Home users and small salons want to smooth dull or rough skin without a clinic visit. They need a tabletop diamond microdermabrasion machine that also gives suction massage and sprays a fine mist of lotion. One person works it, often on their own face, with one hand free. Skin differs, so suction must go from gentle to strong while the tip is sealed on the skin. Tips are soaked in alcohol after use; the machine is wiped with a damp cloth. Everything needs a place on the machine, because loose tips get lost.

We make small beauty appliances. We mould and assemble plastics, and have regular suppliers for electronics, die casting, sheet metal, turning, plating, extrusion, printing, blow moulding, glass and packaging.

| Need | Target or limit |
|---|---|
| Volume | 10,000 a year |
| Suction on sealed skin | adjustable, from 20 kPa or less to 65 kPa or more |
| Mist | 5 ml/min or more, started and stopped at the hand |
| Lotions | two, at least 40 ml each |
| Tips | at least eight, in three or more grits, each fitting every handle |
| Size, all stored, hoses aside | 220 mm wide, 270 mm deep, 160 mm high |
| Mass with accessories | 1.3 kg at most |
| Standing free, fully loaded | stays up under 5 N pressed down on its edge |
| Base held, hand leaning on any storage edge | 100 N without damage |
| Supply | our 12 V, 1 A adapter, 5.5 x 2.1 mm plug |
| Noise | 65 dB(A) at 1 m |
| Duty | ten-minute sessions, eight a day |
| Must accept | 11 mm cotton filters; hose of 4 mm bore |
| Standard | IEC 60335-2-23 |
| Works cost | 45 euros at most |

# The design

**One source of air**

The machine needs suction for the tips and glass tubes, and pressure for the mist. A diaphragm pump gives both, one at each port. A second pump for the mist would add 260 g to a parts tally of 1.1 kg, which makes 1.36 kg against a limit of 1.3. Two 6 W motors would also take all 12 W of the adapter. So I buy one 12 V pump, rated at 75 kPa and 2.5 L/min. Its inlet serves a port on top, its exhaust an outlet on the front.

**Setting the suction on sealed skin**

The obvious control is motor speed. But once skin closes the tip no air flows, and a slow pump still creeps towards the same deep vacuum. Slowing the motor would also starve the mist. I run the pump at full speed and let room air into the suction line through a needle valve, with no circuit board to pay for.

The needle has a 20 degree cone in a 1 mm seat and an M5 x 0.8 thread. The knob turns 300 degrees, so the needle lifts 0.8 x 300/360 = 0.67 mm and opens about 0.32 mm². If the pump's flow falls evenly from 2.5 L/min to nothing at 75 kPa, that opening balances it at 15 to 17 kPa, for discharge coefficients of 0.67 to 0.6. Shut, the full 75 kPa reaches the skin. A pin under the knob meets a peg on the deck at both ends of the turn, so fingers can't drive the needle into its seat. An O-ring on the spindle seals it and holds the setting.

**Where nine tips, three wands and two bottles go**

A wand is 98.5 mm long. Stood on an 88 mm base it reaches 186.5 mm, over the limit of 160. One case over the full 220 x 270 mm would stand more firmly, but its deck, cover and walls take about 300 g more ABS than a 170 mm drum. A separate holder takes about 67 g, so the case would bring the machine to some 1.34 kg. I choose the drum, with a holder plate behind it at a height of 86 mm. Bottles and wands hang through the plate.

The price is a rearward weight. I set the pump forward of centre and put the rear feet at the drum's rim. Two legs under the holder's rear edge, moulded with it, catch the machine when it leans back. They end 1 mm above the table, so that it still stands on its four feet. The holder is 4 mm ABS on four gussets, fixed by two M4 screws into inserts in the shell. With 100 N on the rear edge, 70 mm behind the lugs, and the gusset toes bearing 20 mm below the screws, the screws share 100 x 70/20 = 350 N. Large washers spread that on the lugs.

**Tips and wands**

The tips are soaked in alcohol and carry plated diamond, so they are turned from stainless steel. Nine tips in six shapes carry four grades, 120 to 240, on faces from 6 to 20 mm. Every tip has the same M11 x 1 mouth. A 118 degree cone squeezes the wand's O-ring by 20 percent, while the nose presses on an 11 mm cotton pad. The wands are turned from thick-walled aluminium tube and polished. Two are plain; one has grip rings.

A second pad, 15 x 4 mm, lies in the top port and keeps skin dust from valve and pump. The port's cap unscrews to change it.

**Mist from the exhaust**

Air enters the spray head and leaves by a 3 mm hole on top until a finger covers it. Then about 2.2 L/min go through a 0.7 mm jet: 36.7 cm³/s over 0.385 mm² is 95 m/s. That stream draws lotion up a riser. The worst lift, from the dip tube's end to the jet, is 99 mm; I expect about 185 mm of suction, still to be tested. A pressed-in brass jet with a 0.5 mm hole meters the liquid.

**Making it at 10,000 a year**

Shell, cover and holder are injection moulded ABS. The shell is a barrel that narrows upwards, open below, with a 2.5 mm wall; slides form its side holes and rear bosses. The pump hangs under its deck from two hollow towers, and four more take the cover's screws; all are cored from above. A laser-cut 2 mm acrylic disc covers their openings and carries the suction scale, with no mould of its own. The hose sleeves are moulded in TPE.

The valve, port, outlet, nipples, spray heads and liquid jets are turned brass, chromed where seen. One pressed-in nipple serves six places. The needle is turned stainless steel. The knob is cut from fluted aluminium bar, turned and anodised. The bottles are blow moulded HDPE, the pump's strap is stamped from galvanised steel, and pads and gaskets are die cut. The pump's rubber cushion, hoses and dip tubes are cut from extruded tube.

I buy the pump, latching switch, jack, bottle caps, glass tubes, O-rings, inserts, nuts, screws, washers, stop pins, ties and feet.

**Building it through the open bottom**

Inserts and panel go into the shell first. Port cup, switch, outlet and jack follow, their nuts tightened from inside. The pump strap's screws are staggered and a cradle rib is shortened, which leaves room for a box spanner. Then come the valve with its needle seated, and the knob, set against its stop before its screw is tightened. The cushioned pump is strapped in; three tubes are pushed on and tied, and the leads soldered. Cover and feet close the base. The holder is screwed on from outside, then port pad and cap, sprayers, wands, tips and hoses. Each machine is tested at both ends of the knob with the wand blocked.

**Against the brief**

- Volume: the processes above suit it; capacity for 90,000 plated tips a year must be confirmed with the suppliers.
- Suction: 17 kPa or less up to 75 kPa expected; to be tested.
- Mist: about 8 ml/min expected, stopped by lifting a finger; to be tested.
- Lotions: met, two bottles of about 54 ml to the brim, 49 ml up to the neck, against 40.
- Tips: met in number and fit, nine in four grades on all three wands. The diamond plating is unproved and must be tried with the plater.
- Size: met, about 190 x 235 x 140 mm with everything stored.
- Mass: met, 1.1 kg.
- Standing free: I estimate that 6.5 N on the holder's edge would tip it without the legs. With them the weakest place is the edge by the wands, 35 mm outside the line from leg to front foot. The loaded machine's 10.9 N acts 58 mm inside that line, so it takes 10.9 x 58/35 = 18 N; to be tested, also at the corners.
- Leaning hand: not met at the two front corners, elsewhere to be tested. Behind the rear bottle a strip 4 mm wide and 4 mm thick would give at an estimated 65 N. So the plate is 8.9 mm wide there, with a rib below it, 3 mm thick and 4 mm deep, that runs from the leg past the gusset. That raises the section modulus from 10.7 to 40 mm³: in bending, the strip takes 65 x 40/10.7 = 243 N. The 4 mm plate around it is still to be tested at 100 N on the corner. At the middle of the rear edge and the corner by the wands I expect about 13 and 31 MPa at 100 N, where ABS yields near 40; to be tested, as are the side edges. The front corner by the wands hangs on 13 mm of plate between wand hole and drum: unless the drum's side props it, 100 N acting 35 mm away gives 100 x 35/(13 x 4²/6) = 101 MPa. The other front corner hangs on 34 mm of plate, counted on both sides of the front bottle's hole: unpropped, 100 N acting 53 mm away gives 100 x 53/(34 x 4²/6) = 58 MPa. Each needs a gusset.
- Supply: 6 W of 12 W when running, with the jack to match; the motor's starting current must be measured on the adapter.
- Noise: to be tested; the rubber cushion is there for it.
- Duty: to be tested. It is about 400 hours in 300 days, so the pump can be changed: with the cover off, it is held by two screws, two tied tubes and two soldered leads.
- Filters and hose: met. The tips take 11 mm pads; the barbs are 4.9 mm, and 5.4 mm on the wands.
- Standard: to be tested.
- Cost: not costed; quotes must be added up against the 45 euros before release. The single pump, the valve without electronics, the shared nipple and the cut panel serve it.
- Places: met for tips, wands, bottles and glass tubes; missed for the hoses, which need hooks on the holder.
- Cleaning: steel tips stand alcohol; the gaps round knob and button must be tried with a damp cloth.

Some weak spots stay open, and I need your answer on them. Without the legs, a rearward tug of about 4.5 N on the top port, 105 mm up, would tip the machine. The legs stand 106 mm behind its centre of gravity and raise that to 10.9 x 106/105 = 11 N, so that a pulled hose should drag the machine instead of tipping it. A tug to the side may still tip it at about 6 N and one forward at about 7 N, so the hose must stay slack; all three are to be tested. A sideways knock of 50 mm³ x 40 MPa / 81 mm = 25 N at its end may break a leg; wider ribs would strengthen it. At full suction the vacuum stays after switch-off until the tip is tilted or the knob turned back, which lets air in; the instructions must say so, and the test house must judge whether it needs a vent that opens at switch-off. The unused port must be left open while spraying. The marks on the panel span 154 of the knob's 300 degrees. The bottle's thread needs a trial with the supplier's caps.

Please release neither the holder's mould nor the first machines until both front corners have their gussets and the hoses their hooks, and the legs and the strip behind the rear bottle have been tried.

design.py (build123d, millimetres) builds the pieces and their assembly, and ends with product, the parts list, where each made piece names the folder of its shop programs. Its other words: bodies: what moves as one, the first standing still; joins: how the copies of a body hold; joints: a tree, each at 0 in the pose drawn; after: joints that move first; holds_by: the pair that keeps a setting, or hand, or load; loose: taken away before the rest moves; flexible: thin and springy; stops: copies that meet at the end of a range; cables: drawn only; order: each copy with the way it comes from, and how far; show: about six seconds of the product at work; comes_out: pulls right out; slings: cloth or cord fast to two bodies; in_place: wound, tied or threaded where it sits; yearly: how many are made in a year; spec: the ratings, loads, sizes and flows of such a product. Part 1 of 2:

FILE: design.py
"""Diamond microdermabrasion machine: one 12 V pump draws air at the top port and blows it out at the front for the sprayers; the knob's bleed valve sets the vacuum."""
import math

from build123d import *


# Base
WALL, COVER_WALL, DRAFT = 2.5, 3, 1
FLOOR, SEAM, BELLY, TOP = 6, 12, 46, 88  # heights; the feet lift the cover to FLOOR
BASE_R, BELLY_R, TOP_R = 85, 82, 73
LIP_R, LIP_H, LIP_PLAY = 83.2, 2.7, 0.5  # the lip of the cover enters a rebate in the shell
PANEL_D, PANEL_T = 142, 2
DECK = TOP - PANEL_T
CEILING = DECK - WALL
KNOB_AT, PORT_AT, BUTTON_AT = (-29.5, 7.5), (32.5, 14.5), (0, -36.5)
PANEL_HOLES = [(KNOB_AT, 9.3), (PORT_AT, 20.3), (BUTTON_AT, 12.3)]
TICK_R, TICK_FROM, TICK_STEP, TICKS, TICK_W = 15.5, 183, -14, 12, 2
OUTLET_Z = 45.5
OUTLET_SINK, OUTLET_WALL = 0.5, 2.7  # flat seats for its flange and its nut
JACK_Z, JACK_HOLE = 26, 8.4  # low at the rear
POST_AT, POST_Z = [(46, 40), (-46, 40), (34, -51), (-34, -51)], 20  # four cover screws, which fit one way round only
BOSS_D, BOSS_H, PILOT, CLEAR, TOWER_D, TOWER_WALL, RIB_T = 6, 9, 2.3, 3.2, 10.4, 1.7, 1.8
FEET_AT = [(27, 68), (-27, 68), (62, -39), (-62, -39)]  # the rear feet stand at the rim, under the holder
MOUNT_Y, MOUNT_Z, MOUNT_D, MOUNT_HOLE, INSERT_D, INSERT_L = 78, 74, 10, 4.5, 5, 6  # two bosses with M4 heat-set inserts take the holder's screws

# Pump: it hangs under the deck, to the front and right, against the weight of the holder
CRADLE_AT, CRADLE_BACK, PUMP_Z = (12, -18), 13, 46
MOTOR_D, MOTOR_L, PUMP_D, PUMP_L, PUMP_PORT_Y = 36, 50, 42, 26, 9
CUSHION_D, CUSHION_BORE, CUSHION_L = 42, 35, 22
CRADLE_R, CRADLE_W, CRADLE_PITCH = 20.9, 30, 8  # squeezes the cushion by 15% on the motor
STRAP_T, STRAP_W, STRAP_BEND, STRAP_HOLE_Y, STRAP_END_Y, STRAP_LEG = 1.5, 16, 1.5, 29, 35, 14
STRAP_HOLE_X, SPANNER_ROOM = 2.5, 21  # staggered towers and a shortened rib let a box spanner on to the nuts of port and switch

# Controls
KNOB_D, KNOB_H, KNOB_Z, KNOB_ANGLE, FLUTES, FLUTE_DEPTH = 22, 11.5, 92, 10, 44, 0.4
KNOB_BORE, KNOB_DEPTH, DIMPLE_R = 6, 9, 8
KNOB_TURN, KNOB_MAX = 300, -60  # its travel, and where its dimple points at full suction
SET_SCREW_D, SET_SCREW_L, SET_SCREW_Z = 4, 6, 4.5  # tightened with the needle seated and the knob on its stop
PIN_D, PIN_L, PIN_OUT, PIN_R, PIN_HOLE, PIN_DEPTH = 2, 8, 3, 8.8, 1.98, 5.5  # a pin under the knob meets a peg on the deck at both ends
PEG_ANGLE, PEG_R, PEG_T, PEG_TOP, WINDOW, WINDOW_R = 50, 9.6, 2.4, 91.3, (4, 9.6), 1  # the peg and its window in the panel
BUTTON_TRAVEL = 2

# Bleed valve: it lets air into the suction line, from 0.32 mm2 (15 kPa on the skin) to nothing (75 kPa)
VALVE_AF, VALVE_L, VALVE_ANGLE, BUSH_THREAD, BUSH_PITCH, BUSH_L = 14, 18.5, -60, 9, 0.75, 7.5
GLAND_D, GLAND_Z, GLAND_LEAD, TAP_Z, CROSS_Z, BLEED_Z, BLEED_D = 6, -3, 0.4, -10, -13.5, -16.5, 1
SPINDLE_D, SPINDLE_Z, SPINDLE_TOP, GROOVE_D, GROOVE_Z = 5.95, -1, 16.5, 3.6, 2  # its O-ring, squeezed 20%, seals it and keeps the setting
NEEDLE_THREAD, NEEDLE_PITCH, NEEDLE_Z, NEEDLE_D, NEEDLE_ANGLE = 5, 0.8, -9, 2, 20

# Air fittings: barbs take hose of 4 mm bore
PITCH, RELIEF_W, RELIEF, RUN_OUT = 1, 2, 1.4, 1.5
BARB_L, BARB_D, BARB_NECK, BARB_TIP, AIRWAY = 9, 4.9, 4.3, 3.9, 2.5
SEAT_D, SHANK_D, SHANK_L, COLLAR_D, COLLAR_H = 5, 5.04, 4, 7, 1.5  # the nipple is pressed in a reamed seat
CUP_D, CUP_RIM, CUP_THREAD, CUP_L, CUP_FLOOR, CAP_THREAD = 24, 1.5, 20, 12, -9, 16
SEAL_GAP, PORT_CAP_H, PORT_CAP_L, WELL_D, WELL_Z, PLENUM_D = 1.2, 9, 7, 16.5, 3, 10
OUTLET_D, OUTLET_RIM, OUTLET_THREAD, OUTLET_L, SOCKET_D, SOCKET_Z = 16.5, 3.5, 14, 15, 10.5, -7
CUP_FLAT, OUTLET_FLAT, KEY_PLAY = 9.1, 6.2, 0.1  # a flat on each shank keys it in a D-shaped hole
PORT_PAD_D, PORT_PAD_T, TIP_PAD_D, TIP_PAD_T = 15, 4, 11, 4

# Holder
SHELF, SHELF_T, SHELF_BACK, SHELF_EDGE = 86, 4, 149, 1
TIP_PITCH, TIP_ROW, TIP_SEAT_D, TIP_SEAT = 23.3, 88, 14.4, 3.5
TIP_AT = [(TIP_PITCH * column, TIP_ROW + TIP_PITCH * row) for row in range(3) for column in (-1, 0, 1)]
MOUNT_X, LUG_T, LUG_Z = (-TIP_PITCH, TIP_PITCH), 3, 66  # each screw's lug spans two gussets
GUSSET_X, GUSSET_T, GUSSET_Z, GUSSET_END = [TIP_PITCH * (k - 1.5) for k in range(4)], 2.4, 54, 142  # they bear on the shell
LEG_AT, LEG_W, LEG_T, LEG_TAPER, LEG_END = [(-65, 142.8), (42.5, 135)], 9, 3.4, 1.4, 1  # two legs of crossed ribs end just above the table and catch the machine when it leans back
STRIP_RIB_T, STRIP_RIB_H, STRIP_RIB_PAST = 3, 4, 10  # stiffens the strip behind the rear bottle, from the leg to just past the gusset
WAND_AT = [(64 - 4 * k, 67 + 25.5 * k) for k in range(3)]
WAND_SEAT, SLOT_W = 2, 7.5  # a slot lets the hose of a wand pass
BOTTLE_AT = [(-57, 84), (-57, 123)]
GLASS_AT, GLASS_HOLE, STEM_D, STEM_L = [(-78.5, 46.5), (-63, 58), (-76.5, 63)], 6, 5, 22

# Wands and tips
WAND_D, WAND_H, WAIST_D, WAND_BORE = 13, 55.5, 10.2, 3
TAIL_D, TAIL_L = 10, 34  # below the holder
NOSE_THREAD, NOSE_L, RING_SEAT_D, RING_BORE, RING_CORD = 11, 6, 9.2, 9, 2  # three turns of M11x1 hold a finger-tight tip
GRIP_RINGS, GRIP_W, GRIP_D = (29, 32, 35), 1.1, 9.8
TIP_D, TIP_H = 13.5, 12.5
CONE_D, CONE_ANGLE, TIP_TAP, TIP_ROOM = 12.8, 118, 6.5, 8.2  # the wand's nose enters a tip by 4.9 and stays in full thread

# Sprayers: bottle and cap have the 24-410 thread, 8 turns an inch
BOTTLE_D, BOTTLE_DROP, SHOULDER_D, BOTTLE_WALL = 31, 65, 37, 1.2
NECK_D, NECK_Z, NECK_TOP, NECK_PITCH, THREAD_Z, THREAD_TURNS = 21.5, 12.5, 28, 25.4 / 8, 21, 1.5  # the thread starts 1.3 under the lip, as the GPI finish has it
NECK_CREST, CAP_CREST, CREST_W, FLANK = 23.7, 22, 0.6, 30  # they overlap by 0.85 a side
CAP_D, CAP_H, CAP_T, CAP_BORE = 28, 17, 2, 24.1
GASKET_D, GASKET_BORE, GASKET_T, GASKET_SQUEEZE = 23.6, 17.4, 1.5, 0.25
CAP_TOP = NECK_TOP + GASKET_T - GASKET_SQUEEZE + CAP_T
HEAD_D, HEAD_H, HEAD_THREAD, HEAD_STEM, JET_Z, HEAD_ANGLE = 14.5, 12, 12, 7, 6, 195
FINGER_D, FINGER_SINK = 3, 5.5
VENT_D, VENT_Y, VENT_Z = 1.5, -3.5, 1.5  # lets air through the head to replace the liquid
JET_D, THROAT_D, THROAT_X, RISER_D, RISER_X = 0.7, 1.5, -2.8, 1.5, -3.1
FEED_SEAT, FEED_SHANK, FEED_COLLAR, SPIGOT_L, FEED_BORE, METER_D, METER_L = 3, 3.03, 4, 6, 1, 0.5, 2  # the liquid jet meters about 8 ml/min
DIP_D, DIP_BORE, DIP_L = 3, 2, 85  # pushed over the liquid jet's barb

# Hoses: the white one ends on the rear wand
HOSE_BORE, SUCTION_D, SPRAY_D = 4, 7, 6
SLEEVE_D, SLEEVE_L, SLEEVE_BORE = 8.5, 37, 5.8
COIL_AT, COIL_X, COIL_Y, COIL_Z, COIL_DROP = (83, 148), 31, 54, 30, 7.5  # the white hose is 1.3 m long
WHITE_RUN = [(32.5, 15, 118), (32, 25, 138), (31, 46, 151), (30, 71, 153), (29, 97, 145), (28, 123, 125), (28, 145, 99), (30, 163, 73), (38, 182, 46), (57, 199, 34),
             *[(COIL_AT[0] + COIL_X * math.sin(k * math.pi / 4), COIL_AT[1] + COIL_Y * math.cos(k * math.pi / 4), COIL_Z - COIL_DROP * k / 8) for k in range(29)], (64, 97, 7), (54, 110, 21)]
# The inner tubes bend no tighter than R14; they and the leads stay in the shell when the cover is off
PORT_RUN = [(-3, 24, 65), (8, 26, 53), (25, 19, 52)]
SUCTION_RUN = [(-49, -25, 50), (-56, -16, 60), (-53, -8, 67)]
EXHAUST_RUN = [(-56, -17, 38), (-56, -32, 24), (-40, -39, 16), (-8, -39, 30)]
RED_RUN = [(-116, 72, 112), (-121, 82, 86), (-121, 91, 53), (-116, 84, 29), (-104, 73, 16), (-87, 63, 7), (-68, 62, 4), (-50, 75, 4), (3, 105, 4),
           (40, 159, 4), (29, 226, 4), (-24, 250, 4), (-76, 215, 4), (-100, 180, 4), (-116, 144, 7), (-113, 111, 13), (-98, 94, 16), (-78, 87, 17),
           (-20, 110, 17), (12, 160, 17), (1, 210, 16), (-42, 221, 14), (-71, 204, 14), (-90, 177, 14), (-93, 145, 13), (-84, 118, 11), (-68, 101, 7), (-33, 110, 5)]
BLACK_RUN = [(-116, 109, 112), (-122, 116, 85), (-120, 122, 52), (-109, 113, 33), (-90, 102, 20), (-69, 92, 11), (-27, 99, 10), (9, 131, 12), (41, 184, 12),
             (13, 230, 10), (-32, 233, 11), (-59, 226, 13), (-85, 208, 16), (-108, 180, 16), (-115, 147, 15), (-106, 120, 12), (-100, 97, 9), (-88, 82, 8),
             (-71, 74, 9), (-54, 78, 11), (-1, 111, 11), (27, 167, 4), (-4, 213, 4), (-48, 216, 4), (-71, 195, 4), (-85, 171, 4), (-82, 144, 5), (-62, 128, 5)]
FREE_ENDS = [(-18, 142), (-38, 148)]  # the spray hoses end on the table under the holder

SIDE = Edge.make_three_point_arc((BASE_R, SEAM), (BELLY_R, BELLY), (TOP_R, TOP))
FLIP = Rot(X=180)
SET_SCREW = Pos(-KNOB_D / 2, 0, SET_SCREW_Z) * Rot(Y=-90)
STOP_PIN = Rot(Z=PEG_ANGLE + (360 - KNOB_TURN) / 2 - KNOB_MAX) * Pos(PIN_R, 0)
PEG = Pos(*KNOB_AT) * Rot(Z=PEG_ANGLE)
PEG_WINDOW = PEG * Pos(PEG_R - 0.3, 0)
VALVE = Pos(*KNOB_AT, CEILING) * Rot(Z=VALVE_ANGLE)
VALVE_PORTS = [Rot(Z=angle) * Pos(VALVE_AF / 2, 0, CROSS_Z) * Rot(Y=90) for angle in (90, 270)]
CRADLE = Pos(*CRADLE_AT, PUMP_Z)
STRAP_HOLES = [(side * STRAP_HOLE_X, side * STRAP_HOLE_Y) for side in (1, -1)]
STRAP_AT = [(CRADLE_AT[0] + x, CRADLE_AT[1] - y) for x, y in STRAP_HOLES]
POSTS = [*[(at, POST_Z) for at in POST_AT], *[(at, PUMP_Z + STRAP_LEG) for at in STRAP_AT]]


def side_r(z, inset=0):
    """The radius of the shell's side at height z."""
    return SIDE.arc_center.X + math.sqrt((SIDE.radius - inset) ** 2 - (z - SIDE.arc_center.Y) ** 2)


def on_side(z, angle):
    """A place on the shell's side, its z pointing out of the wall."""
    lean = math.degrees(math.asin((z - SIDE.arc_center.Y) / SIDE.radius))
    return Rot(Z=angle) * Pos(side_r(z), 0, z) * Rot(Y=90 - lean)


def mounts(y):
    """The places on the axes of the holder's screws, their z pointing to the rear."""
    return [Pos(x, y, MOUNT_Z) * Rot(X=-90) for x in MOUNT_X]


def outline(*corners):
    """A face through corners (x, y) or (x, y, fillet radius)."""
    with BuildSketch() as face:
        Polygon(*[c[:2] for c in corners], align=None)
        for x, y, radius in (c for c in corners if len(c) == 3):
            fillet(face.vertices().sort_by_distance((x, y, 0))[0], radius)
    return face.sketch


def turned(*corners):
    """A round body about z through corners (diameter, z) or (diameter, z, fillet radius)."""
    with BuildPart() as body:
        with BuildSketch(Plane.XZ):
            add(outline((0, corners[0][1]), *[(d / 2, *rest) for d, *rest in corners], (0, corners[-1][1])))
        revolve(axis=Axis.Z)
    return body.part


def rod(d, low, high, at=(0, 0), bore=0):
    """A cylinder or tube along z."""
    body = Solid.make_cylinder(d / 2, high - low, Plane((*at, low)))
    return body - Solid.make_cylinder(bore / 2, high - low, Plane((*at, low))) if bore else body


def drilled(d, depth):
    """A blind hole from z = 0 down, with the drill's point."""
    return turned((0.02, -depth - 0.3 * d), (d, -depth), (d, 0))


def relief(thread, low):
    """The groove in which a male thread runs out."""
    return rod(thread + 1, low, low + RELIEF_W, bore=thread - RELIEF)


def barb(root, way=1, more=0):
    """Corners of a hose barb from its root to its tip."""
    return [(d + more, root + way * z) for d, z in ((BARB_NECK, 0), (BARB_NECK, BARB_L - 4.5), (BARB_D, BARB_L - 4), (BARB_D, BARB_L - 3.5), (BARB_TIP, BARB_L))]


def beyond(flat, low, high):
    """What a key flat takes off a shank."""
    return Solid.make_box(10, 30, high - low, Plane((flat, -15, low)))


def d_hole(d, flat, low, high):
    """The hole for a shank with a key flat."""
    return rod(d + 2 * KEY_PLAY, low, high) - beyond(flat + KEY_PLAY, low, high)


def drum(inset=0, top=TOP):
    """The shell's outer form, or a form that lies inset inside it."""
    with BuildPart() as body:
        with BuildSketch(Plane.XZ):
            with BuildLine():
                side = ThreePointArc(*[(side_r(z, inset), z) for z in (SEAM, BELLY, top)])
                Polyline(side @ 1, (0, top), (0, SEAM), side @ 0)
            make_face()
        revolve(axis=Axis.Z)
    return body.part


def tower(end, inset=0):
    """A hollow tower from the deck down to a boss that ends at that height, or its room, which the panel covers"""
    low = end + BOSS_H + inset
    high = DECK if inset else CEILING
    return turned((TOWER_D - 2 * inset, low), (TOWER_D - 2 * inset + 2 * (high - low) * math.tan(math.radians(DRAFT)), high))


def post(end):
    """A tower with its boss for a tapping screw"""
    with BuildPart() as body:
        add(tower(end))
        add(turned((BOSS_D, end), (BOSS_D + 0.3, end + BOSS_H, 0.6), (BOSS_D + 2, end + BOSS_H), (BOSS_D + 2, end + BOSS_H + 1)))
        add(rod(PILOT, end, end + BOSS_H), mode=Mode.SUBTRACT)
    return body.part


def stop_peg():
    """It fills the part of the turn that the knob's pin doesn't travel"""
    half = (360 - KNOB_TURN) / 2 - math.degrees(math.asin(PIN_D / 2 / PIN_R))
    with BuildPart() as peg:
        with BuildSketch(Plane.XY.offset(PEG_TOP)):
            Circle(PEG_R + PEG_T / 2)
            Circle(PEG_R - PEG_T / 2, mode=Mode.SUBTRACT)
            Polygon((0, 0), *[Vector(KNOB_D, 0).rotate(Axis.Z, angle) for angle in (-half, half)], align=None, mode=Mode.INTERSECT)
        extrude(amount=DECK - PEG_TOP, taper=-0.6)
    return peg.part


def outlet_hole(reach):
    """The outlet's seat and keyed hole, which draw to the front"""
    level = Pos((OUTLET * Pos(Z=-OUTLET_WALL / 2)).position) * Rot(X=90)
    return OUTLET * turned((OUTLET_D + 0.2, 0), (OUTLET_D + 0.2 + 0.4 * reach, reach)) + level * d_hole(OUTLET_THREAD + 0.2, OUTLET_FLAT, -OUTLET_WALL, OUTLET_WALL)


def jack_hole(reach):
    return Pos((JACK * Pos(Z=-WALL / 2)).position) * Rot(X=-90) * rod(JACK_HOLE, -WALL, reach)


def make_shell():
    recess_r, rebate_r, rebate_z = PANEL_D / 2 + 0.3, LIP_R + LIP_PLAY, SEAM + LIP_H + LIP_PLAY
    with BuildPart() as shell:
        with BuildSketch(Plane.XZ) as section:
            with BuildLine():
                add(SIDE)
                Polyline((TOP_R, TOP), (recess_r, TOP), (recess_r, DECK), (0, DECK), (0, CEILING), (side_r(CEILING, WALL), CEILING))
                inner = ThreePointArc(*[(side_r(z, WALL), z) for z in (CEILING, BELLY, rebate_z)])
                Polyline(inner @ 1, (rebate_r - 0.1, rebate_z), (rebate_r, SEAM), (BASE_R, SEAM))
            make_face()
            fillet([section.vertices().sort_by_distance(p)[0] for p in ((TOP_R, TOP, 0), (side_r(CEILING, WALL), CEILING, 0))], 1.2)
        revolve(axis=Axis.Z)
        for at, end in POSTS:
            add(Pos(at) * post(end))
        fillet([e for e in shell.edges().filter_by(GeomType.CIRCLE) if abs(e.arc_center.Z - CEILING) < 0.01 and e.radius < TOWER_D], 0.8)
        for at, end in POSTS:
            add(Pos(at) * tower(end, TOWER_WALL), mode=Mode.SUBTRACT)
        with BuildSketch(Plane.XY.offset(CEILING)):  # pump cradle
            with Locations(CRADLE_AT), GridLocations(CRADLE_PITCH, 0, 2, 1):
                Rectangle(RIB_T, CRADLE_W)
            with Locations(BUTTON_AT):
                Rectangle(SPANNER_ROOM, SPANNER_ROOM, mode=Mode.SUBTRACT)
        extrude(amount=PUMP_Z + STRAP_LEG - CEILING, taper=0.6)
        with Locations(CRADLE):
            Cylinder(CRADLE_R, CUSHION_L, rotation=(0, 90, 0), mode=Mode.SUBTRACT)
        with BuildSketch(Plane(VALVE)):  # a socket keeps the valve from turning
            RegularPolygon(VALVE_AF / 2 + KEY_PLAY + RIB_T, 6, major_radius=False)
            RegularPolygon(VALVE_AF / 2 + KEY_PLAY, 6, major_radius=False, mode=Mode.SUBTRACT)
        extrude(amount=-3)
        add(PEG * stop_peg())
        add(OUTLET * rod(50, -OUTLET_WALL, 0) & drum(1))
        add([outlet_hole(WALL), jack_hole(WALL)], mode=Mode.SUBTRACT)
        for place in mounts(MOUNT_Y):
            add(place * turned((MOUNT_D + 0.4, -12), (MOUNT_D, 0)) - drum(1))
            add(place * rod(INSERT_D, -12, 0), mode=Mode.SUBTRACT)
        for at, d in PANEL_HOLES:
            add(Pos(at) * (d_hole(CUP_THREAD, CUP_FLAT, CEILING, DECK) if at == PORT_AT else rod(d, CEILING, DECK)), mode=Mode.SUBTRACT)
    return shell.part


def well(inset=0):
    """The well in the cover for a screw's head, or its room"""
    return turned((TOWER_D + 0.6 - 2 * inset, FLOOR), (TOWER_D - 2 * inset, POST_Z - inset if inset else POST_Z + 3))


def make_cover():
    inside, inner_d = FLOOR + COVER_WALL, 2 * (BASE_R - COVER_WALL)
    with BuildPart() as cover:
        add(turned((2 * BASE_R - 0.3, FLOOR, 4), (2 * BASE_R, SEAM), (2 * LIP_R, SEAM), (2 * LIP_R - 0.2, SEAM + LIP_H)))
        add(turned((inner_d - 0.2, inside, 1.5), (inner_d, SEAM + LIP_H)), mode=Mode.SUBTRACT)
        with Locations(*POST_AT):
            add(well())
        fillet([e for e in cover.edges().filter_by(GeomType.CIRCLE) if abs(e.arc_center.Z - inside) < 0.01 and e.radius < TOWER_D], 0.8)
        with Locations(*POST_AT):
            add(well(TOWER_WALL), mode=Mode.SUBTRACT)
            add(turned((BOSS_D + 0.4, POST_Z), (BOSS_D + 2, POST_Z + 3)), mode=Mode.SUBTRACT)  # a cup leads each boss on to its screw
            Hole(CLEAR / 2, TOP)
        with BuildSketch(Plane.XY.offset(FLOOR)), GridLocations(7, 90, 7, 2):  # vents
            SlotOverall(26, 2.5, rotation=90)
        extrude(amount=COVER_WALL, mode=Mode.SUBTRACT)
    return cover.part


def ticks():
    """Place and length of each mark of the suction scale, which grows clockwise."""
    return [(Pos(KNOB_AT) * Rot(Z=TICK_FROM + k * TICK_STEP) * Pos(TICK_R, 0), 1.5 + 0.25 * k) for k in range(TICKS)]


def make_panel():
    with BuildPart() as panel:
        with BuildSketch():
            Circle(PANEL_D / 2)
            for at, d in PANEL_HOLES:
                with Locations(at):
                    Circle(d / 2, mode=Mode.SUBTRACT)
            with Locations(PEG_WINDOW):
                RectangleRounded(*WINDOW, WINDOW_R, mode=Mode.SUBTRACT)
        extrude(amount=PANEL_T)
        with BuildSketch(Plane.XY.offset(PANEL_T)):
            for place, length in ticks():
                with Locations(place):
                    Rectangle(length, TICK_W)
        extrude(amount=-0.3, mode=Mode.SUBTRACT)
    return panel.part


def wand_seat():
    return turned((WAND_D + 0.3, SHELF - WAND_SEAT), (WAND_D + 0.5, SHELF))


def under_shelf(top, bottom):
    """A rib under the holder, between two rectangles (z, width, front, rear)"""
    with BuildPart() as rib:
        for z, width, front, rear in (top, bottom):
            with BuildSketch(Plane.XY.offset(z)), Locations((0, front)):
                Rectangle(width, rear - front, align=(Align.CENTER, Align.MIN))
        loft()
    return rib.part

def make_holder():
    lobe_y, under = WAND_AT[0][1] - SLOT_W / 2, SHELF - SHELF_T
    with BuildPart() as holder:
        with BuildSketch(Plane.XY.offset(SHELF)) as plan:
            add(outline((-89, 28.5, 20), (89, 28.5, 20), (86.5, lobe_y, 2), (77, lobe_y), (66, 141, 8), (0, SHELF_BACK + 1, 200), (-82, 147, 18)))
            for x, y in WAND_AT:
                with Locations((x, y)):
                    Circle(TAIL_D / 2 + 0.3, mode=Mode.SUBTRACT)
                    Rectangle(30, SLOT_W, align=(Align.MIN, Align.CENTER), mode=Mode.SUBTRACT)
            fillet([v for v in plan.vertices() if v.Y > lobe_y + 1 and any(v.X > x + 9 and abs(v.Y - y) < SLOT_W for x, y in WAND_AT)], 3)
            with Locations(*BOTTLE_AT):
                Circle(BOTTLE_D / 2 + 0.5, mode=Mode.SUBTRACT)
            with Locations(*GLASS_AT):
                Circle(GLASS_HOLE / 2, mode=Mode.SUBTRACT)
        extrude(amount=-SHELF_T, taper=DRAFT)
        fillet(holder.faces().sort_by(Axis.Z)[-1].outer_wire().edges(), SHELF_EDGE)
        for x in GUSSET_X:
            toe = math.sqrt(side_r(GUSSET_Z) ** 2 - x ** 2) + 4
            add(Pos(x, 0) * under_shelf((under, GUSSET_T, 50, GUSSET_END), (GUSSET_Z, GUSSET_T - 0.6, 50, toe)))
        for x, y in LEG_AT:
            for width, depth in ((LEG_W, LEG_T), (LEG_T, LEG_W)):
                add(Pos(x, y) * under_shelf((under, width, -depth / 2, depth / 2), (LEG_END, width - LEG_TAPER, (LEG_TAPER - depth) / 2, (depth - LEG_TAPER) / 2)))
        rib_from, rib_to, half = LEG_AT[0][0], GUSSET_X[0] + STRIP_RIB_PAST, STRIP_RIB_T / 2
        add(Pos((rib_from + rib_to) / 2, LEG_AT[0][1]) * under_shelf((under, rib_to - rib_from, -half, half), (under - STRIP_RIB_H, rib_to - rib_from - 0.14, 0.07 - half, half - 0.07)))
        for x in MOUNT_X:
            add(Pos(x, 0) * under_shelf((under, TIP_PITCH, MOUNT_Y - 0.08, MOUNT_Y + LUG_T + 0.08), (LUG_Z, TIP_PITCH, MOUNT_Y + 0.08, MOUNT_Y + LUG_T - 0.08)))
        with Locations(*TIP_AT):
            add(turned((TIP_SEAT_D + 2, SHELF - TIP_SEAT - 2), (TIP_SEAT_D + 4, under)))
            add(turned((TIP_SEAT_D - 0.2, SHELF - TIP_SEAT), (TIP_SEAT_D, SHELF)), mode=Mode.SUBTRACT)
        with Locations(*WAND_AT):
            add(wand_seat(), mode=Mode.SUBTRACT)
        add(drum(), mode=Mode.SUBTRACT)
        with Locations(*mounts(MOUNT_Y + 2 * LUG_T)):
            Hole(MOUNT_HOLE / 2, 3 * LUG_T)
    return holder.part


def knob_blank():
    """The faces and chamfers that are turned on the knob."""
    return turned((KNOB_D - 1, 0), (KNOB_D + 0.4, 0.7), (KNOB_D + 0.4, KNOB_H - 1), (KNOB_D - 1.6, KNOB_H))


def knob_section():
    """The fluted profile that gives the knob its grip."""
    return [tuple(Vector(KNOB_D / 2 - depth, 0).rotate(Axis.Z, (k + part) * 360 / FLUTES))[:2] for k in range(FLUTES) for part, depth in ((-0.2, 0), (0.2, 0), (0.5, FLUTE_DEPTH))]


def make_knob():
    with BuildPart() as knob:
        with BuildSketch():
            Polygon(*knob_section(), align=None)
        extrude(amount=KNOB_H)
        add(knob_blank(), mode=Mode.INTERSECT)
        Hole(KNOB_BORE / 2, KNOB_DEPTH)
        with Locations(SET_SCREW):
            Hole(SET_SCREW_D / 2, KNOB_D / 2)
        add(Pos(DIMPLE_R, 0, KNOB_H) * drilled(1.5, 0.3), mode=Mode.SUBTRACT)
        add(STOP_PIN * FLIP * drilled(PIN_HOLE, PIN_DEPTH), mode=Mode.SUBTRACT)
    return knob.part


def valve_blank():
    """The faces and chamfers that are turned on the valve's body."""
    corners = VALVE_AF / math.cos(math.radians(30)) + 0.2
    return turned((VALVE_AF - 0.4, -VALVE_L), (corners, 0.8 - VALVE_L), (corners, 0), (BUSH_THREAD, 0), (BUSH_THREAD, BUSH_L - 0.5), (BUSH_THREAD - 1, BUSH_L))


def make_valve_body():
    """The suction line runs across it; room air comes in from below, past the needle"""
    with BuildPart() as body:
        with BuildSketch(Plane.XY.offset(BUSH_L)):
            RegularPolygon(VALVE_AF / 2, 6, major_radius=False)
        extrude(amount=-BUSH_L - VALVE_L)
        add(valve_blank(), mode=Mode.INTERSECT)
        add(turned((GLAND_D, GLAND_Z), (GLAND_D, BUSH_L - 2 * GLAND_LEAD), (GLAND_D + 2 * GLAND_LEAD, BUSH_L)), mode=Mode.SUBTRACT)
        with Locations((0, 0, BUSH_L)):
            CounterBoreHole((NEEDLE_THREAD - NEEDLE_PITCH) / 2, NEEDLE_THREAD / 2, BUSH_L - TAP_Z, BUSH_L - BLEED_Z)
            Hole(BLEED_D / 2)
        with Locations(VALVE_PORTS[0]):
            Hole(SEAT_D / 2, VALVE_AF)
    return body.part


def make_needle(grooved=True):
    """It is drawn as it stands in the valve's body when shut"""
    taper = 2 * math.tan(math.radians(NEEDLE_ANGLE / 2))
    with BuildPart() as needle:
        add(turned((BLEED_D - taper, BLEED_Z - 1), (NEEDLE_D, BLEED_Z + (NEEDLE_D - BLEED_D) / taper), (NEEDLE_D, NEEDLE_Z),
                   (NEEDLE_THREAD - 1.2, NEEDLE_Z), (NEEDLE_THREAD, NEEDLE_Z + 0.6), (NEEDLE_THREAD, SPINDLE_Z), (SPINDLE_D - 0.4, SPINDLE_Z),
                   (SPINDLE_D, SPINDLE_Z + 0.4), (SPINDLE_D, SPINDLE_TOP - 0.4), (SPINDLE_D - 0.8, SPINDLE_TOP)))
        if grooved:
            add(relief(NEEDLE_THREAD, SPINDLE_Z - RELIEF_W), mode=Mode.SUBTRACT)
            add(rod(SPINDLE_D + 1, GROOVE_Z, GROOVE_Z + RELIEF_W, bore=GROOVE_D), mode=Mode.SUBTRACT)
    return needle.part


def make_nipple():
    with BuildPart() as nipple:
        add(turned((SHANK_D - 0.4, -SHANK_L), (SHANK_D, 0.5 - SHANK_L), (SHANK_D, 0), (COLLAR_D, 0), (COLLAR_D, COLLAR_H), *barb(COLLAR_H)))
        Hole(AIRWAY / 2)
    return nipple.part


def make_port_cup(keyed=True):
    with BuildPart() as cup:
        add(turned(*barb(-CUP_L, -1)[::-1], (CUP_THREAD - RELIEF, -CUP_L), (CUP_THREAD, 0.7 - CUP_L), (CUP_THREAD, 0), (CUP_D, 0), (CUP_D, CUP_RIM, 0.5)))
        if keyed:
            add(beyond(CUP_FLAT, -CUP_L, 0), mode=Mode.SUBTRACT)
        with Locations((0, 0, CUP_RIM)):
            CounterBoreHole((CAP_THREAD - PITCH) / 2, CAP_THREAD / 2, CUP_RIM - CUP_FLOOR - 2, CUP_RIM - CUP_FLOOR)
            CounterBoreHole(AIRWAY / 2, PLENUM_D / 2, CUP_RIM - CUP_FLOOR + 1)
    return cup.part


def make_port_cap():
    with BuildPart() as cap:
        add(turned((CAP_THREAD - RELIEF, -PORT_CAP_L), (CAP_THREAD, 0.7 - PORT_CAP_L), (CAP_THREAD, 0),
                   (20.2, 0), (20.2, 0.2), (19.4, SEAL_GAP),  # the O-ring is stretched over a lip, and stays on the cap
                   (23.4, SEAL_GAP), (23.4, 2.6, 0.6), (20.8, 4, 1), (20.8, 5.8, 1), (22, 6.8, 1), (22, PORT_CAP_H, 1.5)))
        add(relief(CAP_THREAD, -RELIEF_W), mode=Mode.SUBTRACT)
        with Locations((0, 0, PORT_CAP_H)):
            CounterBoreHole(SEAT_D / 2, WELL_D / 2, PORT_CAP_H - WELL_Z)
        with Locations((0, 0, -PORT_CAP_L)):  # spreads the air over the pad
            Hole(PLENUM_D / 2, 2)
    return cap.part


def make_outlet(keyed=True):
    with BuildPart() as outlet:
        add(turned(*barb(-OUTLET_L, -1)[::-1], (OUTLET_THREAD - RELIEF, -OUTLET_L), (OUTLET_THREAD, 0.7 - OUTLET_L), (OUTLET_THREAD, 0), (OUTLET_D, 0), (OUTLET_D, OUTLET_RIM, 2)))
        if keyed:
            add(beyond(OUTLET_FLAT, -OUTLET_L, 0), mode=Mode.SUBTRACT)
        with Locations((0, 0, OUTLET_RIM)):  # the socket takes a hose sleeve
            CounterBoreHole(AIRWAY / 2, SOCKET_D / 2, OUTLET_RIM - SOCKET_Z)
        with Locations((0, 0, SOCKET_Z)):
            Hole(SEAT_D / 2, SHANK_L + 1)
            Hole(SEAT_D / 2 - 0.1, SHANK_L + 1.6)
    return outlet.part


def make_wand(rings=()):
    neck = WAND_H - NOSE_L
    with BuildPart() as wand:
        add(turned(*barb(-TAIL_L, -1, WAND_BORE - AIRWAY)[::-1], (TAIL_D, -TAIL_L, 1.5), (TAIL_D, 0),  # tail and barb
                   (WAND_D - 0.4, 0), (WAND_D + 0.4, 15, 150), (WAIST_D, 35, 35), (WAND_D + 0.2, neck - 4, 14), (WAND_D + 0.2, neck, 0.2),
                   (NOSE_THREAD, neck), (NOSE_THREAD, WAND_H - 1), (NOSE_THREAD - 2, WAND_H)))
        add(rod(NOSE_THREAD + 1, neck, neck + RING_CORD, bore=RING_SEAT_D), mode=Mode.SUBTRACT)
        for z in rings:
            add(rod(WAND_D + 2, z, z + GRIP_W, bore=GRIP_D), mode=Mode.SUBTRACT)
        Hole(WAND_BORE / 2)
    return wand.part


def make_ringed_wand():
    return make_wand(GRIP_RINGS)


# Tips: outline of the head, hole, diameter and angle of its mouth, and the grade of the diamond that is plated on its crown
TIPS = {"straight": ([(TIP_D, 8.7), (13.9, 9), (13.9, TIP_H, 2)], 4.5, 5.5, 90, 180),
        "medium": ([(TIP_D, 8), (15.6, 9.8), (15.6, 13, 1.5)], 4.5, 9, 90, 200),
        "broad": ([(TIP_D, 6), (16.2, 7), (16.2, 9), (18.5, 10.2), (18.5, 13, 1.2)], 6, 13.5, 118, 120),
        "wide": ([(TIP_D, 6), (17.4, 7), (17.4, 9), (20, 10.2), (20, 13, 1.2)], 7, 15, 118, 120),
        "narrow": ([(TIP_D, 9.5, 1), (7.6, 11.2, 0.6), (7.6, 16.5, 1)], 3.5, 4, 90, 240),
        "fine": ([(TIP_D, 9.5, 1), (7.6, 11.2, 0.6), (6, 18.5, 1)], 2.5, 3, 90, 240)}
GRAIN_UM = {120: 115, 180: 82, 200: 69, 240: 58}  # mean grain of each grade; 40% of it stands proud of the nickel, but the crowns are drawn smooth


def make_tip(kind):
    head, hole, mouth, angle, _ = TIPS[kind]
    with BuildPart() as tip:
        add(turned((TIP_D - 0.3, 0), (TIP_D, 0.15), *head))
        with Locations((0, 0, head[-1][1])):
            CounterSinkHole(hole / 2, mouth / 2, counter_sink_angle=angle)
        # A face seal: finger-tight, the cone squeezes the O-ring by 20% on the wand's shoulder, and the nose holds the cotton pad
        with Locations(FLIP):
            CounterSinkHole(NOSE_THREAD / 2, CONE_D / 2, TIP_TAP, CONE_ANGLE)
        Hole((NOSE_THREAD - PITCH) / 2, TIP_ROOM)
    return tip.part


def ridge(z, root_d, crest_d):
    """A rounded thread along the neck's helix, from height z."""
    root, crest = root_d / 2, crest_d / 2
    foot = CREST_W / 2 + abs(crest - root) * math.tan(math.radians(FLANK))
    section = outline((root, z - foot), (crest, z - CREST_W / 2, 0.4), (crest, z + CREST_W / 2, 0.4), (root, z + foot))
    path = Edge.make_helix(NECK_PITCH, NECK_PITCH * THREAD_TURNS, root, center=(0, 0, z))
    return Solid.sweep(Plane.XZ * section.face(), Wire([path]), is_frenet=True)


def bottle_form(inset=0, beyond=0):
    """The bottle's outside, or its room. It hangs by the underside of its shoulder, at z = 0."""
    body, shoulder, neck = (d - 2 * inset for d in (BOTTLE_D, SHOULDER_D, NECK_D))
    return turned((body, inset - BOTTLE_DROP, 4.5 - inset), (body, inset, 0.3 + inset), (shoulder, inset, 1.8 - inset), (shoulder, 8 - 0.65 * inset, 7 - inset),
                  (neck, NECK_Z - 0.65 * inset, 1.5 + inset), (neck, NECK_TOP + beyond))


def neck_thread():
    return ridge(THREAD_Z, NECK_D - 0.4, NECK_CREST)


def make_bottle():
    with BuildPart() as bottle:
        add(bottle_form())
        add(neck_thread())
        add(bottle_form(BOTTLE_WALL), mode=Mode.SUBTRACT)
    return bottle.part


def head_holes():
    """Place, diameter and depth of the nipple's seat, the throat, the jet, the liquid jet's seat, the riser and the vent"""
    r = HEAD_D / 2
    inlet, nozzle, below = Pos(r, 0, JET_Z) * Rot(Y=90), Pos(-r, 0, JET_Z) * Rot(Y=-90), Pos(RISER_X, 0, -HEAD_STEM) * FLIP
    return [(inlet, SEAT_D, r - 1.9), (nozzle, THROAT_D, r + THROAT_X), (nozzle, JET_D, r - 1), (below, FEED_SEAT, SHANK_L + 1), (below, RISER_D, HEAD_STEM + JET_Z),
            (Pos(0, VENT_Y, -HEAD_STEM) * FLIP, VENT_D, HEAD_STEM + VENT_Z), (Pos(0, -r, VENT_Z) * Rot(X=90), VENT_D, r + VENT_Y)]


def make_spray_head():
    """Air enters along -x and escapes at the top until a finger sends it through the jet, whose suction lifts the liquid."""
    with BuildPart() as head:
        add(turned((HEAD_THREAD - RELIEF, -HEAD_STEM), (HEAD_THREAD, 0.7 - HEAD_STEM), (HEAD_THREAD, 0), (HEAD_D, 0), (HEAD_D, HEAD_H, 0.8)))
        with Locations((0, 0, HEAD_H)):
            CounterSinkHole(FINGER_D / 2, FINGER_SINK / 2, HEAD_H - JET_Z + 1.5, 90)
        for place, d, depth in head_holes():
            add(place * drilled(d, depth), mode=Mode.SUBTRACT)
    return head.part


def make_liquid_jet():
    """Pressed in the head from below; its barb stretches the dip tube by 12%"""
    with BuildPart() as jet:
        add(turned((DIP_BORE - 0.1, -SPIGOT_L), (DIP_BORE + 0.25, 2.5 - SPIGOT_L), (DIP_BORE + 0.1, 3 - SPIGOT_L), (DIP_BORE + 0.1, -1), (FEED_COLLAR, -1), (FEED_COLLAR, 0),
                   (FEED_SHANK, 0), (FEED_SHANK, SHANK_L - 0.5), (FEED_SHANK - 0.3, SHANK_L)))
        with Locations(Pos(Z=-SPIGOT_L) * FLIP):
            CounterBoreHole(METER_D / 2, FEED_BORE / 2, SPIGOT_L + SHANK_L - METER_L)
    return jet.part


def make_sleeve():
    with BuildPart() as sleeve:
        add(turned((SLEEVE_D, 0, 0.5), (SLEEVE_D, SLEEVE_L, 0.5)))
        for z in [*range(11, 19, 2), *range(21, 36, 2)]:  # grip ribs
            add(rod(SLEEVE_D + 1, z, z + 0.8, bore=SLEEVE_D - 0.7), mode=Mode.SUBTRACT)
        Hole(SLEEVE_BORE / 2)
    return sleeve.part


def make_strap():
    r, ear = CRADLE_R + STRAP_T / 2, STRAP_T / 2 - STRAP_LEG
    with BuildPart() as strap:
        with BuildSketch(Plane.YZ):
            with BuildLine():
                FilletPolyline((STRAP_END_Y, ear), (r, ear), (r, 0), radius=STRAP_BEND + STRAP_T / 2)
                ThreePointArc((r, 0), (0, r), (-r, 0))
                FilletPolyline((-r, 0), (-r, ear), (-STRAP_END_Y, ear), radius=STRAP_BEND + STRAP_T / 2)
            trace(line_width=STRAP_T)
        extrude(amount=STRAP_W / 2, both=True)
        with Locations(*STRAP_HOLES):
            Hole(CLEAR / 2)
    return strap.part


def make_ring(d, bore, height):
    """Pads, gaskets and lengths of tube."""
    with BuildPart() as ring:
        with BuildSketch():
            Circle(d / 2)
            if bore:
                Circle(bore / 2, mode=Mode.SUBTRACT)
        extrude(amount=height)
    return ring.part


# Bought parts


def make_hose(d, start, run, end, straight):
    """A hose from the place start to the place end, leaving each straight along its z."""
    a, b = Plane(start), Plane(end)
    first, last = a.origin + a.z_dir * straight, b.origin + b.z_dir * straight
    curve = Edge.make_spline([first, *run, last], tangents=(a.z_dir, -b.z_dir), scale=False)
    count = math.ceil(curve.length / 40)
    path = Wire([Edge.make_line(a.origin, first), *[curve.trim(k / count, (k + 1) / count) for k in range(count)], Edge.make_line(last, b.origin)])
    walls = [face for size in (d, HOSE_BORE) for face in Shell.sweep(Wire.make_circle(size / 2, a), path).faces()]
    ends = [Face(Wire.make_circle(d / 2, at), [Wire.make_circle(HOSE_BORE / 2, at)]) for at in (a, b)]
    return Solid(Shell(walls + ends))


def glass_stem(d, height, inset):
    """The stem that takes the hose; it rests in the holder on a 45 degree shoulder, which doesn't wedge."""
    step = (GLASS_HOLE - STEM_D) / 2
    return turned((STEM_D - 2 * inset, -STEM_L), (STEM_D - 2 * inset, -step), (GLASS_HOLE + 2 * step - 2 * inset, step), (d - 2 * inset, height))


def make_glass(kind):
    with BuildPart() as glass:
        for inset, mode in ((0, Mode.ADD), (1, Mode.SUBTRACT)):
            if kind == "straight":
                add(glass_stem(9, 14, inset) + rod(9 - 2 * inset, 14, 54), mode=mode)
            elif kind == "flat":
                add(glass_stem(15, 14, inset), mode=mode)
                add(Solid.make_loft([Wire([Edge.make_ellipse(a - inset, b - inset, Plane.XY.offset(z))]) for z, a, b in ((14, 7.5, 7.5), (30, 8.5, 6), (51, 9.5, 2.5))]), mode=mode)
            else:
                add(glass_stem(9, 6, inset), mode=mode)
                with BuildLine(Plane.XZ) as path:
                    JernArc((0, 6), (0, 1), 8, -75)
                    PolarLine((8 - 8 * math.cos(math.radians(75)), 6 + 8 * math.sin(math.radians(75))), 19, 15)
                with BuildSketch(Plane.XY.offset(6)):
                    Circle(4.5 - inset)
                sweep(path=path.line, mode=mode)
        x, z = {"straight": (0, 26), "flat": (-3.5, 26), "bent": (11, 15.1)}[kind]
        add(Pos(x, 0, z) * Rot(X=-90 if kind != "flat" else 90) * rod(2.5, 0, 10), mode=Mode.SUBTRACT)  # finger vent
    return glass.part


def make_bottle_cap():
    below = CREST_W + (NECK_CREST - CAP_CREST) / 2 * math.tan(math.radians(FLANK))  # flank on flank
    with BuildPart() as cap:
        add(turned((CAP_D + 0.3, -CAP_H), (CAP_D - 0.3, 0, 1.2)))
        add(turned((CAP_BORE + 0.5, -CAP_H), (CAP_BORE, -CAP_T, 0.5)), mode=Mode.SUBTRACT)
        add(ridge(THREAD_Z - CAP_TOP - below, CAP_BORE + 0.8, CAP_CREST))
        Hole(HEAD_THREAD / 2 + 0.15, CAP_T)
    return cap.part


def make_pump():
    along = Rot(Y=90)
    with BuildPart() as pump:
        add(along * rod(MOTOR_D, -MOTOR_L, 0))
        add(along * rod(PUMP_D, 0, PUMP_L))
        for y in (PUMP_PORT_Y, -PUMP_PORT_Y):
            add(Pos(Y=y) * along * turned(*barb(PUMP_L)))
            add(along * rod(AIRWAY, PUMP_L - 8, PUMP_L + BARB_L, (0, y)), mode=Mode.SUBTRACT)
            with Locations((-MOTOR_L - 2, y, 8)):  # motor tags
                Box(4, 0.5, 3)
        add(along * rod(28, PUMP_L - 10, PUMP_L - 6), mode=Mode.SUBTRACT)  # a diaphragm and two valves divide this chamber
    return pump.part


def make_switch():
    with BuildPart() as switch:
        add(turned((10, -18), (10, -11), (12, -11), (12, 0), (16.2, 0), (16.2, 1.2), (12.6, 2.4)))
        add(turned((6.1, -8), (6.1, 0), (11.3, 0), (11.3, 2.4)), mode=Mode.SUBTRACT)
        with Locations((3, 0, -20.5), (-3, 0, -20.5)):
            Box(0.5, 3, 5)
    return switch.part


def make_button():
    with BuildPart() as button:
        add(turned((6, -5), (6, BUTTON_TRAVEL), (11.2, BUTTON_TRAVEL), (11.2, 5.5, 0.8)))
    return button.part

def make_jack():
    with BuildPart() as jack:
        add(turned((6.5, -9), (6.5, -8), (8, -8), (8, 0), (10, 0), (10, 2)))
        add(rod(5.6, -7, 2, bore=2.1), mode=Mode.SUBTRACT)  # for a 5.5 x 2.1 plug
        with Locations((2.5, 0, -11), (-2.5, 0, -11)):
            Box(0.5, 2.5, 4)
    return jack.part


def make_nut(d, flats, height):
    with BuildPart() as nut:
        with BuildSketch():
            RegularPolygon(flats / 2, 6, major_radius=False)
            Circle(d / 2, mode=Mode.SUBTRACT)
        extrude(amount=height)
    return nut.part


def make_pin():
    with BuildPart() as pin:
        add(turned((PIN_D - 0.4, 0), (PIN_D, 0.2), (PIN_D, PIN_L - 0.2), (PIN_D - 0.4, PIN_L)))
    return pin.part

def make_screw(d, length, head_d, head_h):
    with BuildPart() as screw:
        add(turned((0.7 * d, -length), (d, 0.6 - length), (d, 0), (head_d, 0), (head_d, head_h, head_h / 2)))
        with Locations((0, 0, head_h)):
            Box(d, d / 4, head_h, mode=Mode.SUBTRACT)
            Box(d / 4, d, head_h, mode=Mode.SUBTRACT)
    return screw.part


def make_set_screw():
    with BuildPart() as screw:
        add(turned((3.1, -SET_SCREW_L), (SET_SCREW_D, 0.5 - SET_SCREW_L), (SET_SCREW_D, 0)))
        with BuildSketch():
            RegularPolygon(1, 6, major_radius=False)
        extrude(amount=-2.5, mode=Mode.SUBTRACT)
    return screw.part


def make_tie():
    with BuildPart() as tie:
        add(rod(SUCTION_D + 1.8, 1.5, 4, bore=SUCTION_D - 0.2))
        with Locations((SUCTION_D / 2 + 2, 0, 2.75)):
            Box(3.5, 4, 4)
    return tie.part


def make_o_ring(bore, cord):
    with BuildPart() as ring:
        Torus((bore + cord) / 2, cord / 2)
    return ring.part


def make_foot():
    with BuildPart() as foot:
        add(turned((11.8, -FLOOR), (14, 0)))
    return foot.part


NUTS = {8: (11, 2), 9: (11, 2), 12: (14, 4), 14: (17, 3), 20: (24, 3)}  # slim panel nuts: across flats, height
KNOB = Pos(*KNOB_AT) * Rot(Z=KNOB_ANGLE)
NEEDLE = KNOB * Pos(Z=CEILING + NEEDLE_PITCH * (KNOB_ANGLE - KNOB_MAX) / 360)
PORT, BUTTON = Pos(*PORT_AT, TOP), Pos(*BUTTON_AT, TOP)
PORT_CAP = PORT * Pos(Z=CUP_RIM)
OUTLET, JACK = on_side(OUTLET_Z, -90) * Pos(Z=-OUTLET_SINK) * Rot(Z=90), on_side(JACK_Z, 90)
PUMP = CRADLE * Rot(Z=180) * Pos(CRADLE_BACK, 0)
INLET_BARB, EXHAUST_BARB = (PUMP * Pos(PUMP_L, y) * Rot(Y=90) for y in (PUMP_PORT_Y, -PUMP_PORT_Y))
PORT_BARB, OUTLET_BARB = PORT * Pos(Z=-CUP_L) * FLIP, OUTLET * Pos(Z=-OUTLET_L) * FLIP
WANDS = [Pos(*at, SHELF - WAND_SEAT) for at in WAND_AT]
SEATS = [Pos(*at, SHELF - TIP_SEAT) for at in TIP_AT]
BOTTLES = [Pos(*at, SHELF) * Rot(Z=HEAD_ANGLE) for at in BOTTLE_AT]
HEADS = [place * Pos(Z=CAP_TOP) for place in BOTTLES]
NIPPLES = [PORT_CAP * Pos(Z=WELL_Z), OUTLET * Pos(Z=SOCKET_Z), *[place * Pos(HEAD_D / 2, 0, JET_Z) * Rot(Y=90) for place in HEADS],
           *[VALVE * place for place in VALVE_PORTS]]
VALVE_IN, VALVE_OUT = (place * Pos(Z=COLLAR_H) for place in NIPPLES[4:])
TUBE_ENDS = {"Port tube-1": (VALVE_IN, PORT_BARB), "Suction tube-1": (INLET_BARB, VALVE_OUT), "Exhaust tube-1": (EXHAUST_BARB, OUTLET_BARB)}
FEEDS = [place * Pos(RISER_X, 0, -HEAD_STEM) for place in HEADS]
SLEEVES = [*[place * Pos(Z=COLLAR_H) for place in NIPPLES[2:4]], *[Pos(x, y + SLEEVE_L, SLEEVE_D / 2) * Rot(X=90) for x, y in FREE_ENDS]]

if __name__ == "__main__":
    nut = {d: make_nut(d, *size) for d, size in NUTS.items()}
    nipple, wand, sleeve, bottle, cap, head = make_nipple(), make_wand(), make_sleeve(), make_bottle(), make_bottle_cap(), make_spray_head()
    straight, medium = make_tip("straight"), make_tip("medium")
    gasket, dip_tube = make_ring(GASKET_D, GASKET_BORE, GASKET_T), make_ring(DIP_D, DIP_BORE, DIP_L)
    tapping, holder_screw, washer, insert = make_screw(2.9, 9.5, 5.5, 2.4), make_screw(4, 10, 8, 3.1), make_ring(12, 4.3, 1), rod(INSERT_D, -INSERT_L, 0, bore=4)
    wand_ring, liquid_jet, tie, foot = make_o_ring(RING_BORE, RING_CORD), make_liquid_jet(), make_tie(), make_foot()
    assembly = Compound(children=[
        Location() * make_shell(),  # Shell-1
        Location() * make_cover(),  # Cover-1
        Pos(Z=DECK) * make_panel(),  # Panel-1
        Location() * make_holder(),  # Holder-1
        *[Pos(*at, POST_Z - TOWER_WALL) * FLIP * tapping for at in POST_AT],  # Cover screw
        *[Pos(*at, FLOOR) * foot for at in FEET_AT],  # Foot
        *[place * holder_screw for place in mounts(MOUNT_Y + LUG_T + 1)],  # Holder screw
        *[place * washer for place in mounts(MOUNT_Y + LUG_T)],  # Holder washer
        *[place * insert for place in mounts(MOUNT_Y)],  # Holder insert
        PUMP * make_pump(),  # Pump-1
        CRADLE * Pos(-CUSHION_L / 2, 0) * Rot(Y=90) * make_ring(CUSHION_D, CUSHION_BORE, CUSHION_L),  # Cushion-1
        CRADLE * FLIP * make_strap(),  # Strap-1
        *[Pos(*at, PUMP_Z + STRAP_LEG - STRAP_T) * FLIP * tapping for at in STRAP_AT],  # Strap screw
        Location() * make_hose(SUCTION_D, VALVE_IN, PORT_RUN, PORT_BARB, BARB_L),  # Port tube-1
        Location() * make_hose(SUCTION_D, INLET_BARB, SUCTION_RUN, VALVE_OUT, BARB_L),  # Suction tube-1
        Location() * make_hose(SUCTION_D, EXHAUST_BARB, EXHAUST_RUN, OUTLET_BARB, BARB_L),  # Exhaust tube-1
        *[place * tie for ends in TUBE_ENDS.values() for place in ends],  # Cable tie
        VALVE * make_valve_body(),  # Valve body-1
        NEEDLE * make_needle(),  # Needle-1
        NEEDLE * Pos(Z=GROOVE_Z + RELIEF_W / 2) * make_o_ring(3.5, 1.5),  # Valve ring-1
        Pos(*KNOB_AT, TOP) * nut[BUSH_THREAD],  # Valve nut-1
        KNOB * Pos(Z=KNOB_Z) * make_knob(),  # Knob-1
        KNOB * Pos(Z=KNOB_Z - PIN_OUT) * STOP_PIN * make_pin(),  # Stop pin-1
        KNOB * Pos(-SPINDLE_D / 2 - SET_SCREW_L, 0, KNOB_Z + SET_SCREW_Z) * Rot(Y=-90) * make_set_screw(),  # Set screw-1
        BUTTON * make_switch(),  # Switch-1
        BUTTON * make_button(),  # Button-1
        Pos(*BUTTON_AT, CEILING) * FLIP * nut[12],  # Switch nut-1
        JACK * make_jack(),  # Jack-1
        JACK * Pos(Z=-WALL - 0.2) * FLIP * nut[8],  # Jack nut-1
        PORT * make_port_cup(),  # Port cup-1
        Pos(*PORT_AT, CEILING) * FLIP * nut[20],  # Port nut-1
        PORT * Pos(Z=CUP_FLOOR) * make_ring(PORT_PAD_D, 0, PORT_PAD_T),  # Port pad-1
        PORT_CAP * Pos(Z=SEAL_GAP / 2) * make_o_ring(19, 1.5),  # Port ring-1
        PORT_CAP * make_port_cap(),  # Port cap-1
        OUTLET * make_outlet(),  # Outlet-1
        OUTLET * Pos(Z=-OUTLET_WALL) * FLIP * nut[14],  # Outlet nut-1
        *[place * nipple for place in NIPPLES],  # Nipple
        WANDS[0] * make_ringed_wand(),  # Ringed wand-1
        *[place * wand for place in WANDS[1:]],  # Wand
        *[place * Pos(Z=WAND_H - NOSE_L + RING_CORD / 2) * wand_ring for place in WANDS],  # Wand ring
        *[place * straight for place in SEATS[:3]],  # Straight tip
        SEATS[3] * make_tip("narrow"),  # Narrow tip-1
        SEATS[4] * make_tip("fine"),  # Fine tip-1
        *[place * medium for place in (SEATS[5], SEATS[8])],  # Medium tip
        SEATS[6] * make_tip("wide"),  # Wide tip-1
        SEATS[7] * make_tip("broad"),  # Broad tip-1
        SEATS[4] * Pos(Z=TIP_ROOM - TIP_PAD_T) * make_ring(TIP_PAD_D, 0, TIP_PAD_T),  # Tip pad-1
        Pos(*GLASS_AT[0], SHELF) * make_glass("straight"),  # Straight glass-1
        Pos(*GLASS_AT[1], SHELF) * Rot(Z=10) * make_glass("flat"),  # Flat glass-1
        Pos(*GLASS_AT[2], SHELF) * Rot(Z=205) * make_glass("bent"),  # Bent glass-1
        *[place * bottle for place in BOTTLES],  # Bottle
        *[place * cap for place in HEADS],  # Bottle cap
        *[place * Pos(Z=-CAP_T - GASKET_T) * gasket for place in HEADS],  # Gasket
        *[place * head for place in HEADS],  # Spray head
        *[place * Pos(Z=-CAP_T) * FLIP * nut[12] for place in HEADS],  # Head nut
        *[place * liquid_jet for place in FEEDS],  # Liquid jet
        *[place * Pos(Z=-1 - DIP_L) * dip_tube for place in FEEDS],  # Dip tube
        Location() * make_hose(SUCTION_D, NIPPLES[0] * Pos(Z=COLLAR_H), WHITE_RUN, WANDS[2] * Pos(Z=-TAIL_L) * FLIP, BARB_L),  # White hose-1
        Location() * make_hose(SPRAY_D, SLEEVES[0], RED_RUN, SLEEVES[2], SLEEVE_L),  # Red hose-1
        Location() * make_hose(SPRAY_D, SLEEVES[1], BLACK_RUN, SLEEVES[3], SLEEVE_L),  # Black hose-1
        *[place * sleeve for place in SLEEVES[0::2]],  # Red sleeve
        *[place * sleeve for place in SLEEVES[1::2]],  # Black sleeve
    ])


def spot(place, x=0, y=0, z=0):
    return [round(v, 2) for v in (place * Pos(x, y, z)).position]


def thread(male, d, low, high, pitch=PITCH):
    return {"male": male, "d": d, "pitch": pitch, "from": [0, 0, low], "to": [0, 0, high]}


def made(folder, material, finish, *threads, **more):
    return {"folder": folder, "material": material, "finish": finish, **({"threads": threads} if threads else {}), **more}


def panel_nut(d, pitch=PITCH):
    return {"bought": f"slim panel nut M{d}x{pitch}", "material": "brass", "finish": "nickel", "threads": [thread(False, d, 0, NUTS[d][1], pitch)]}


def hose(name, material, finish, d):
    return {"bought": name, "material": material, "finish": finish, "flexible": True, "tube": d}


def lead(finish, *stops):
    return {"d": 1.4, "finish": finish, "through": [["base", *stop] for stop in stops]}
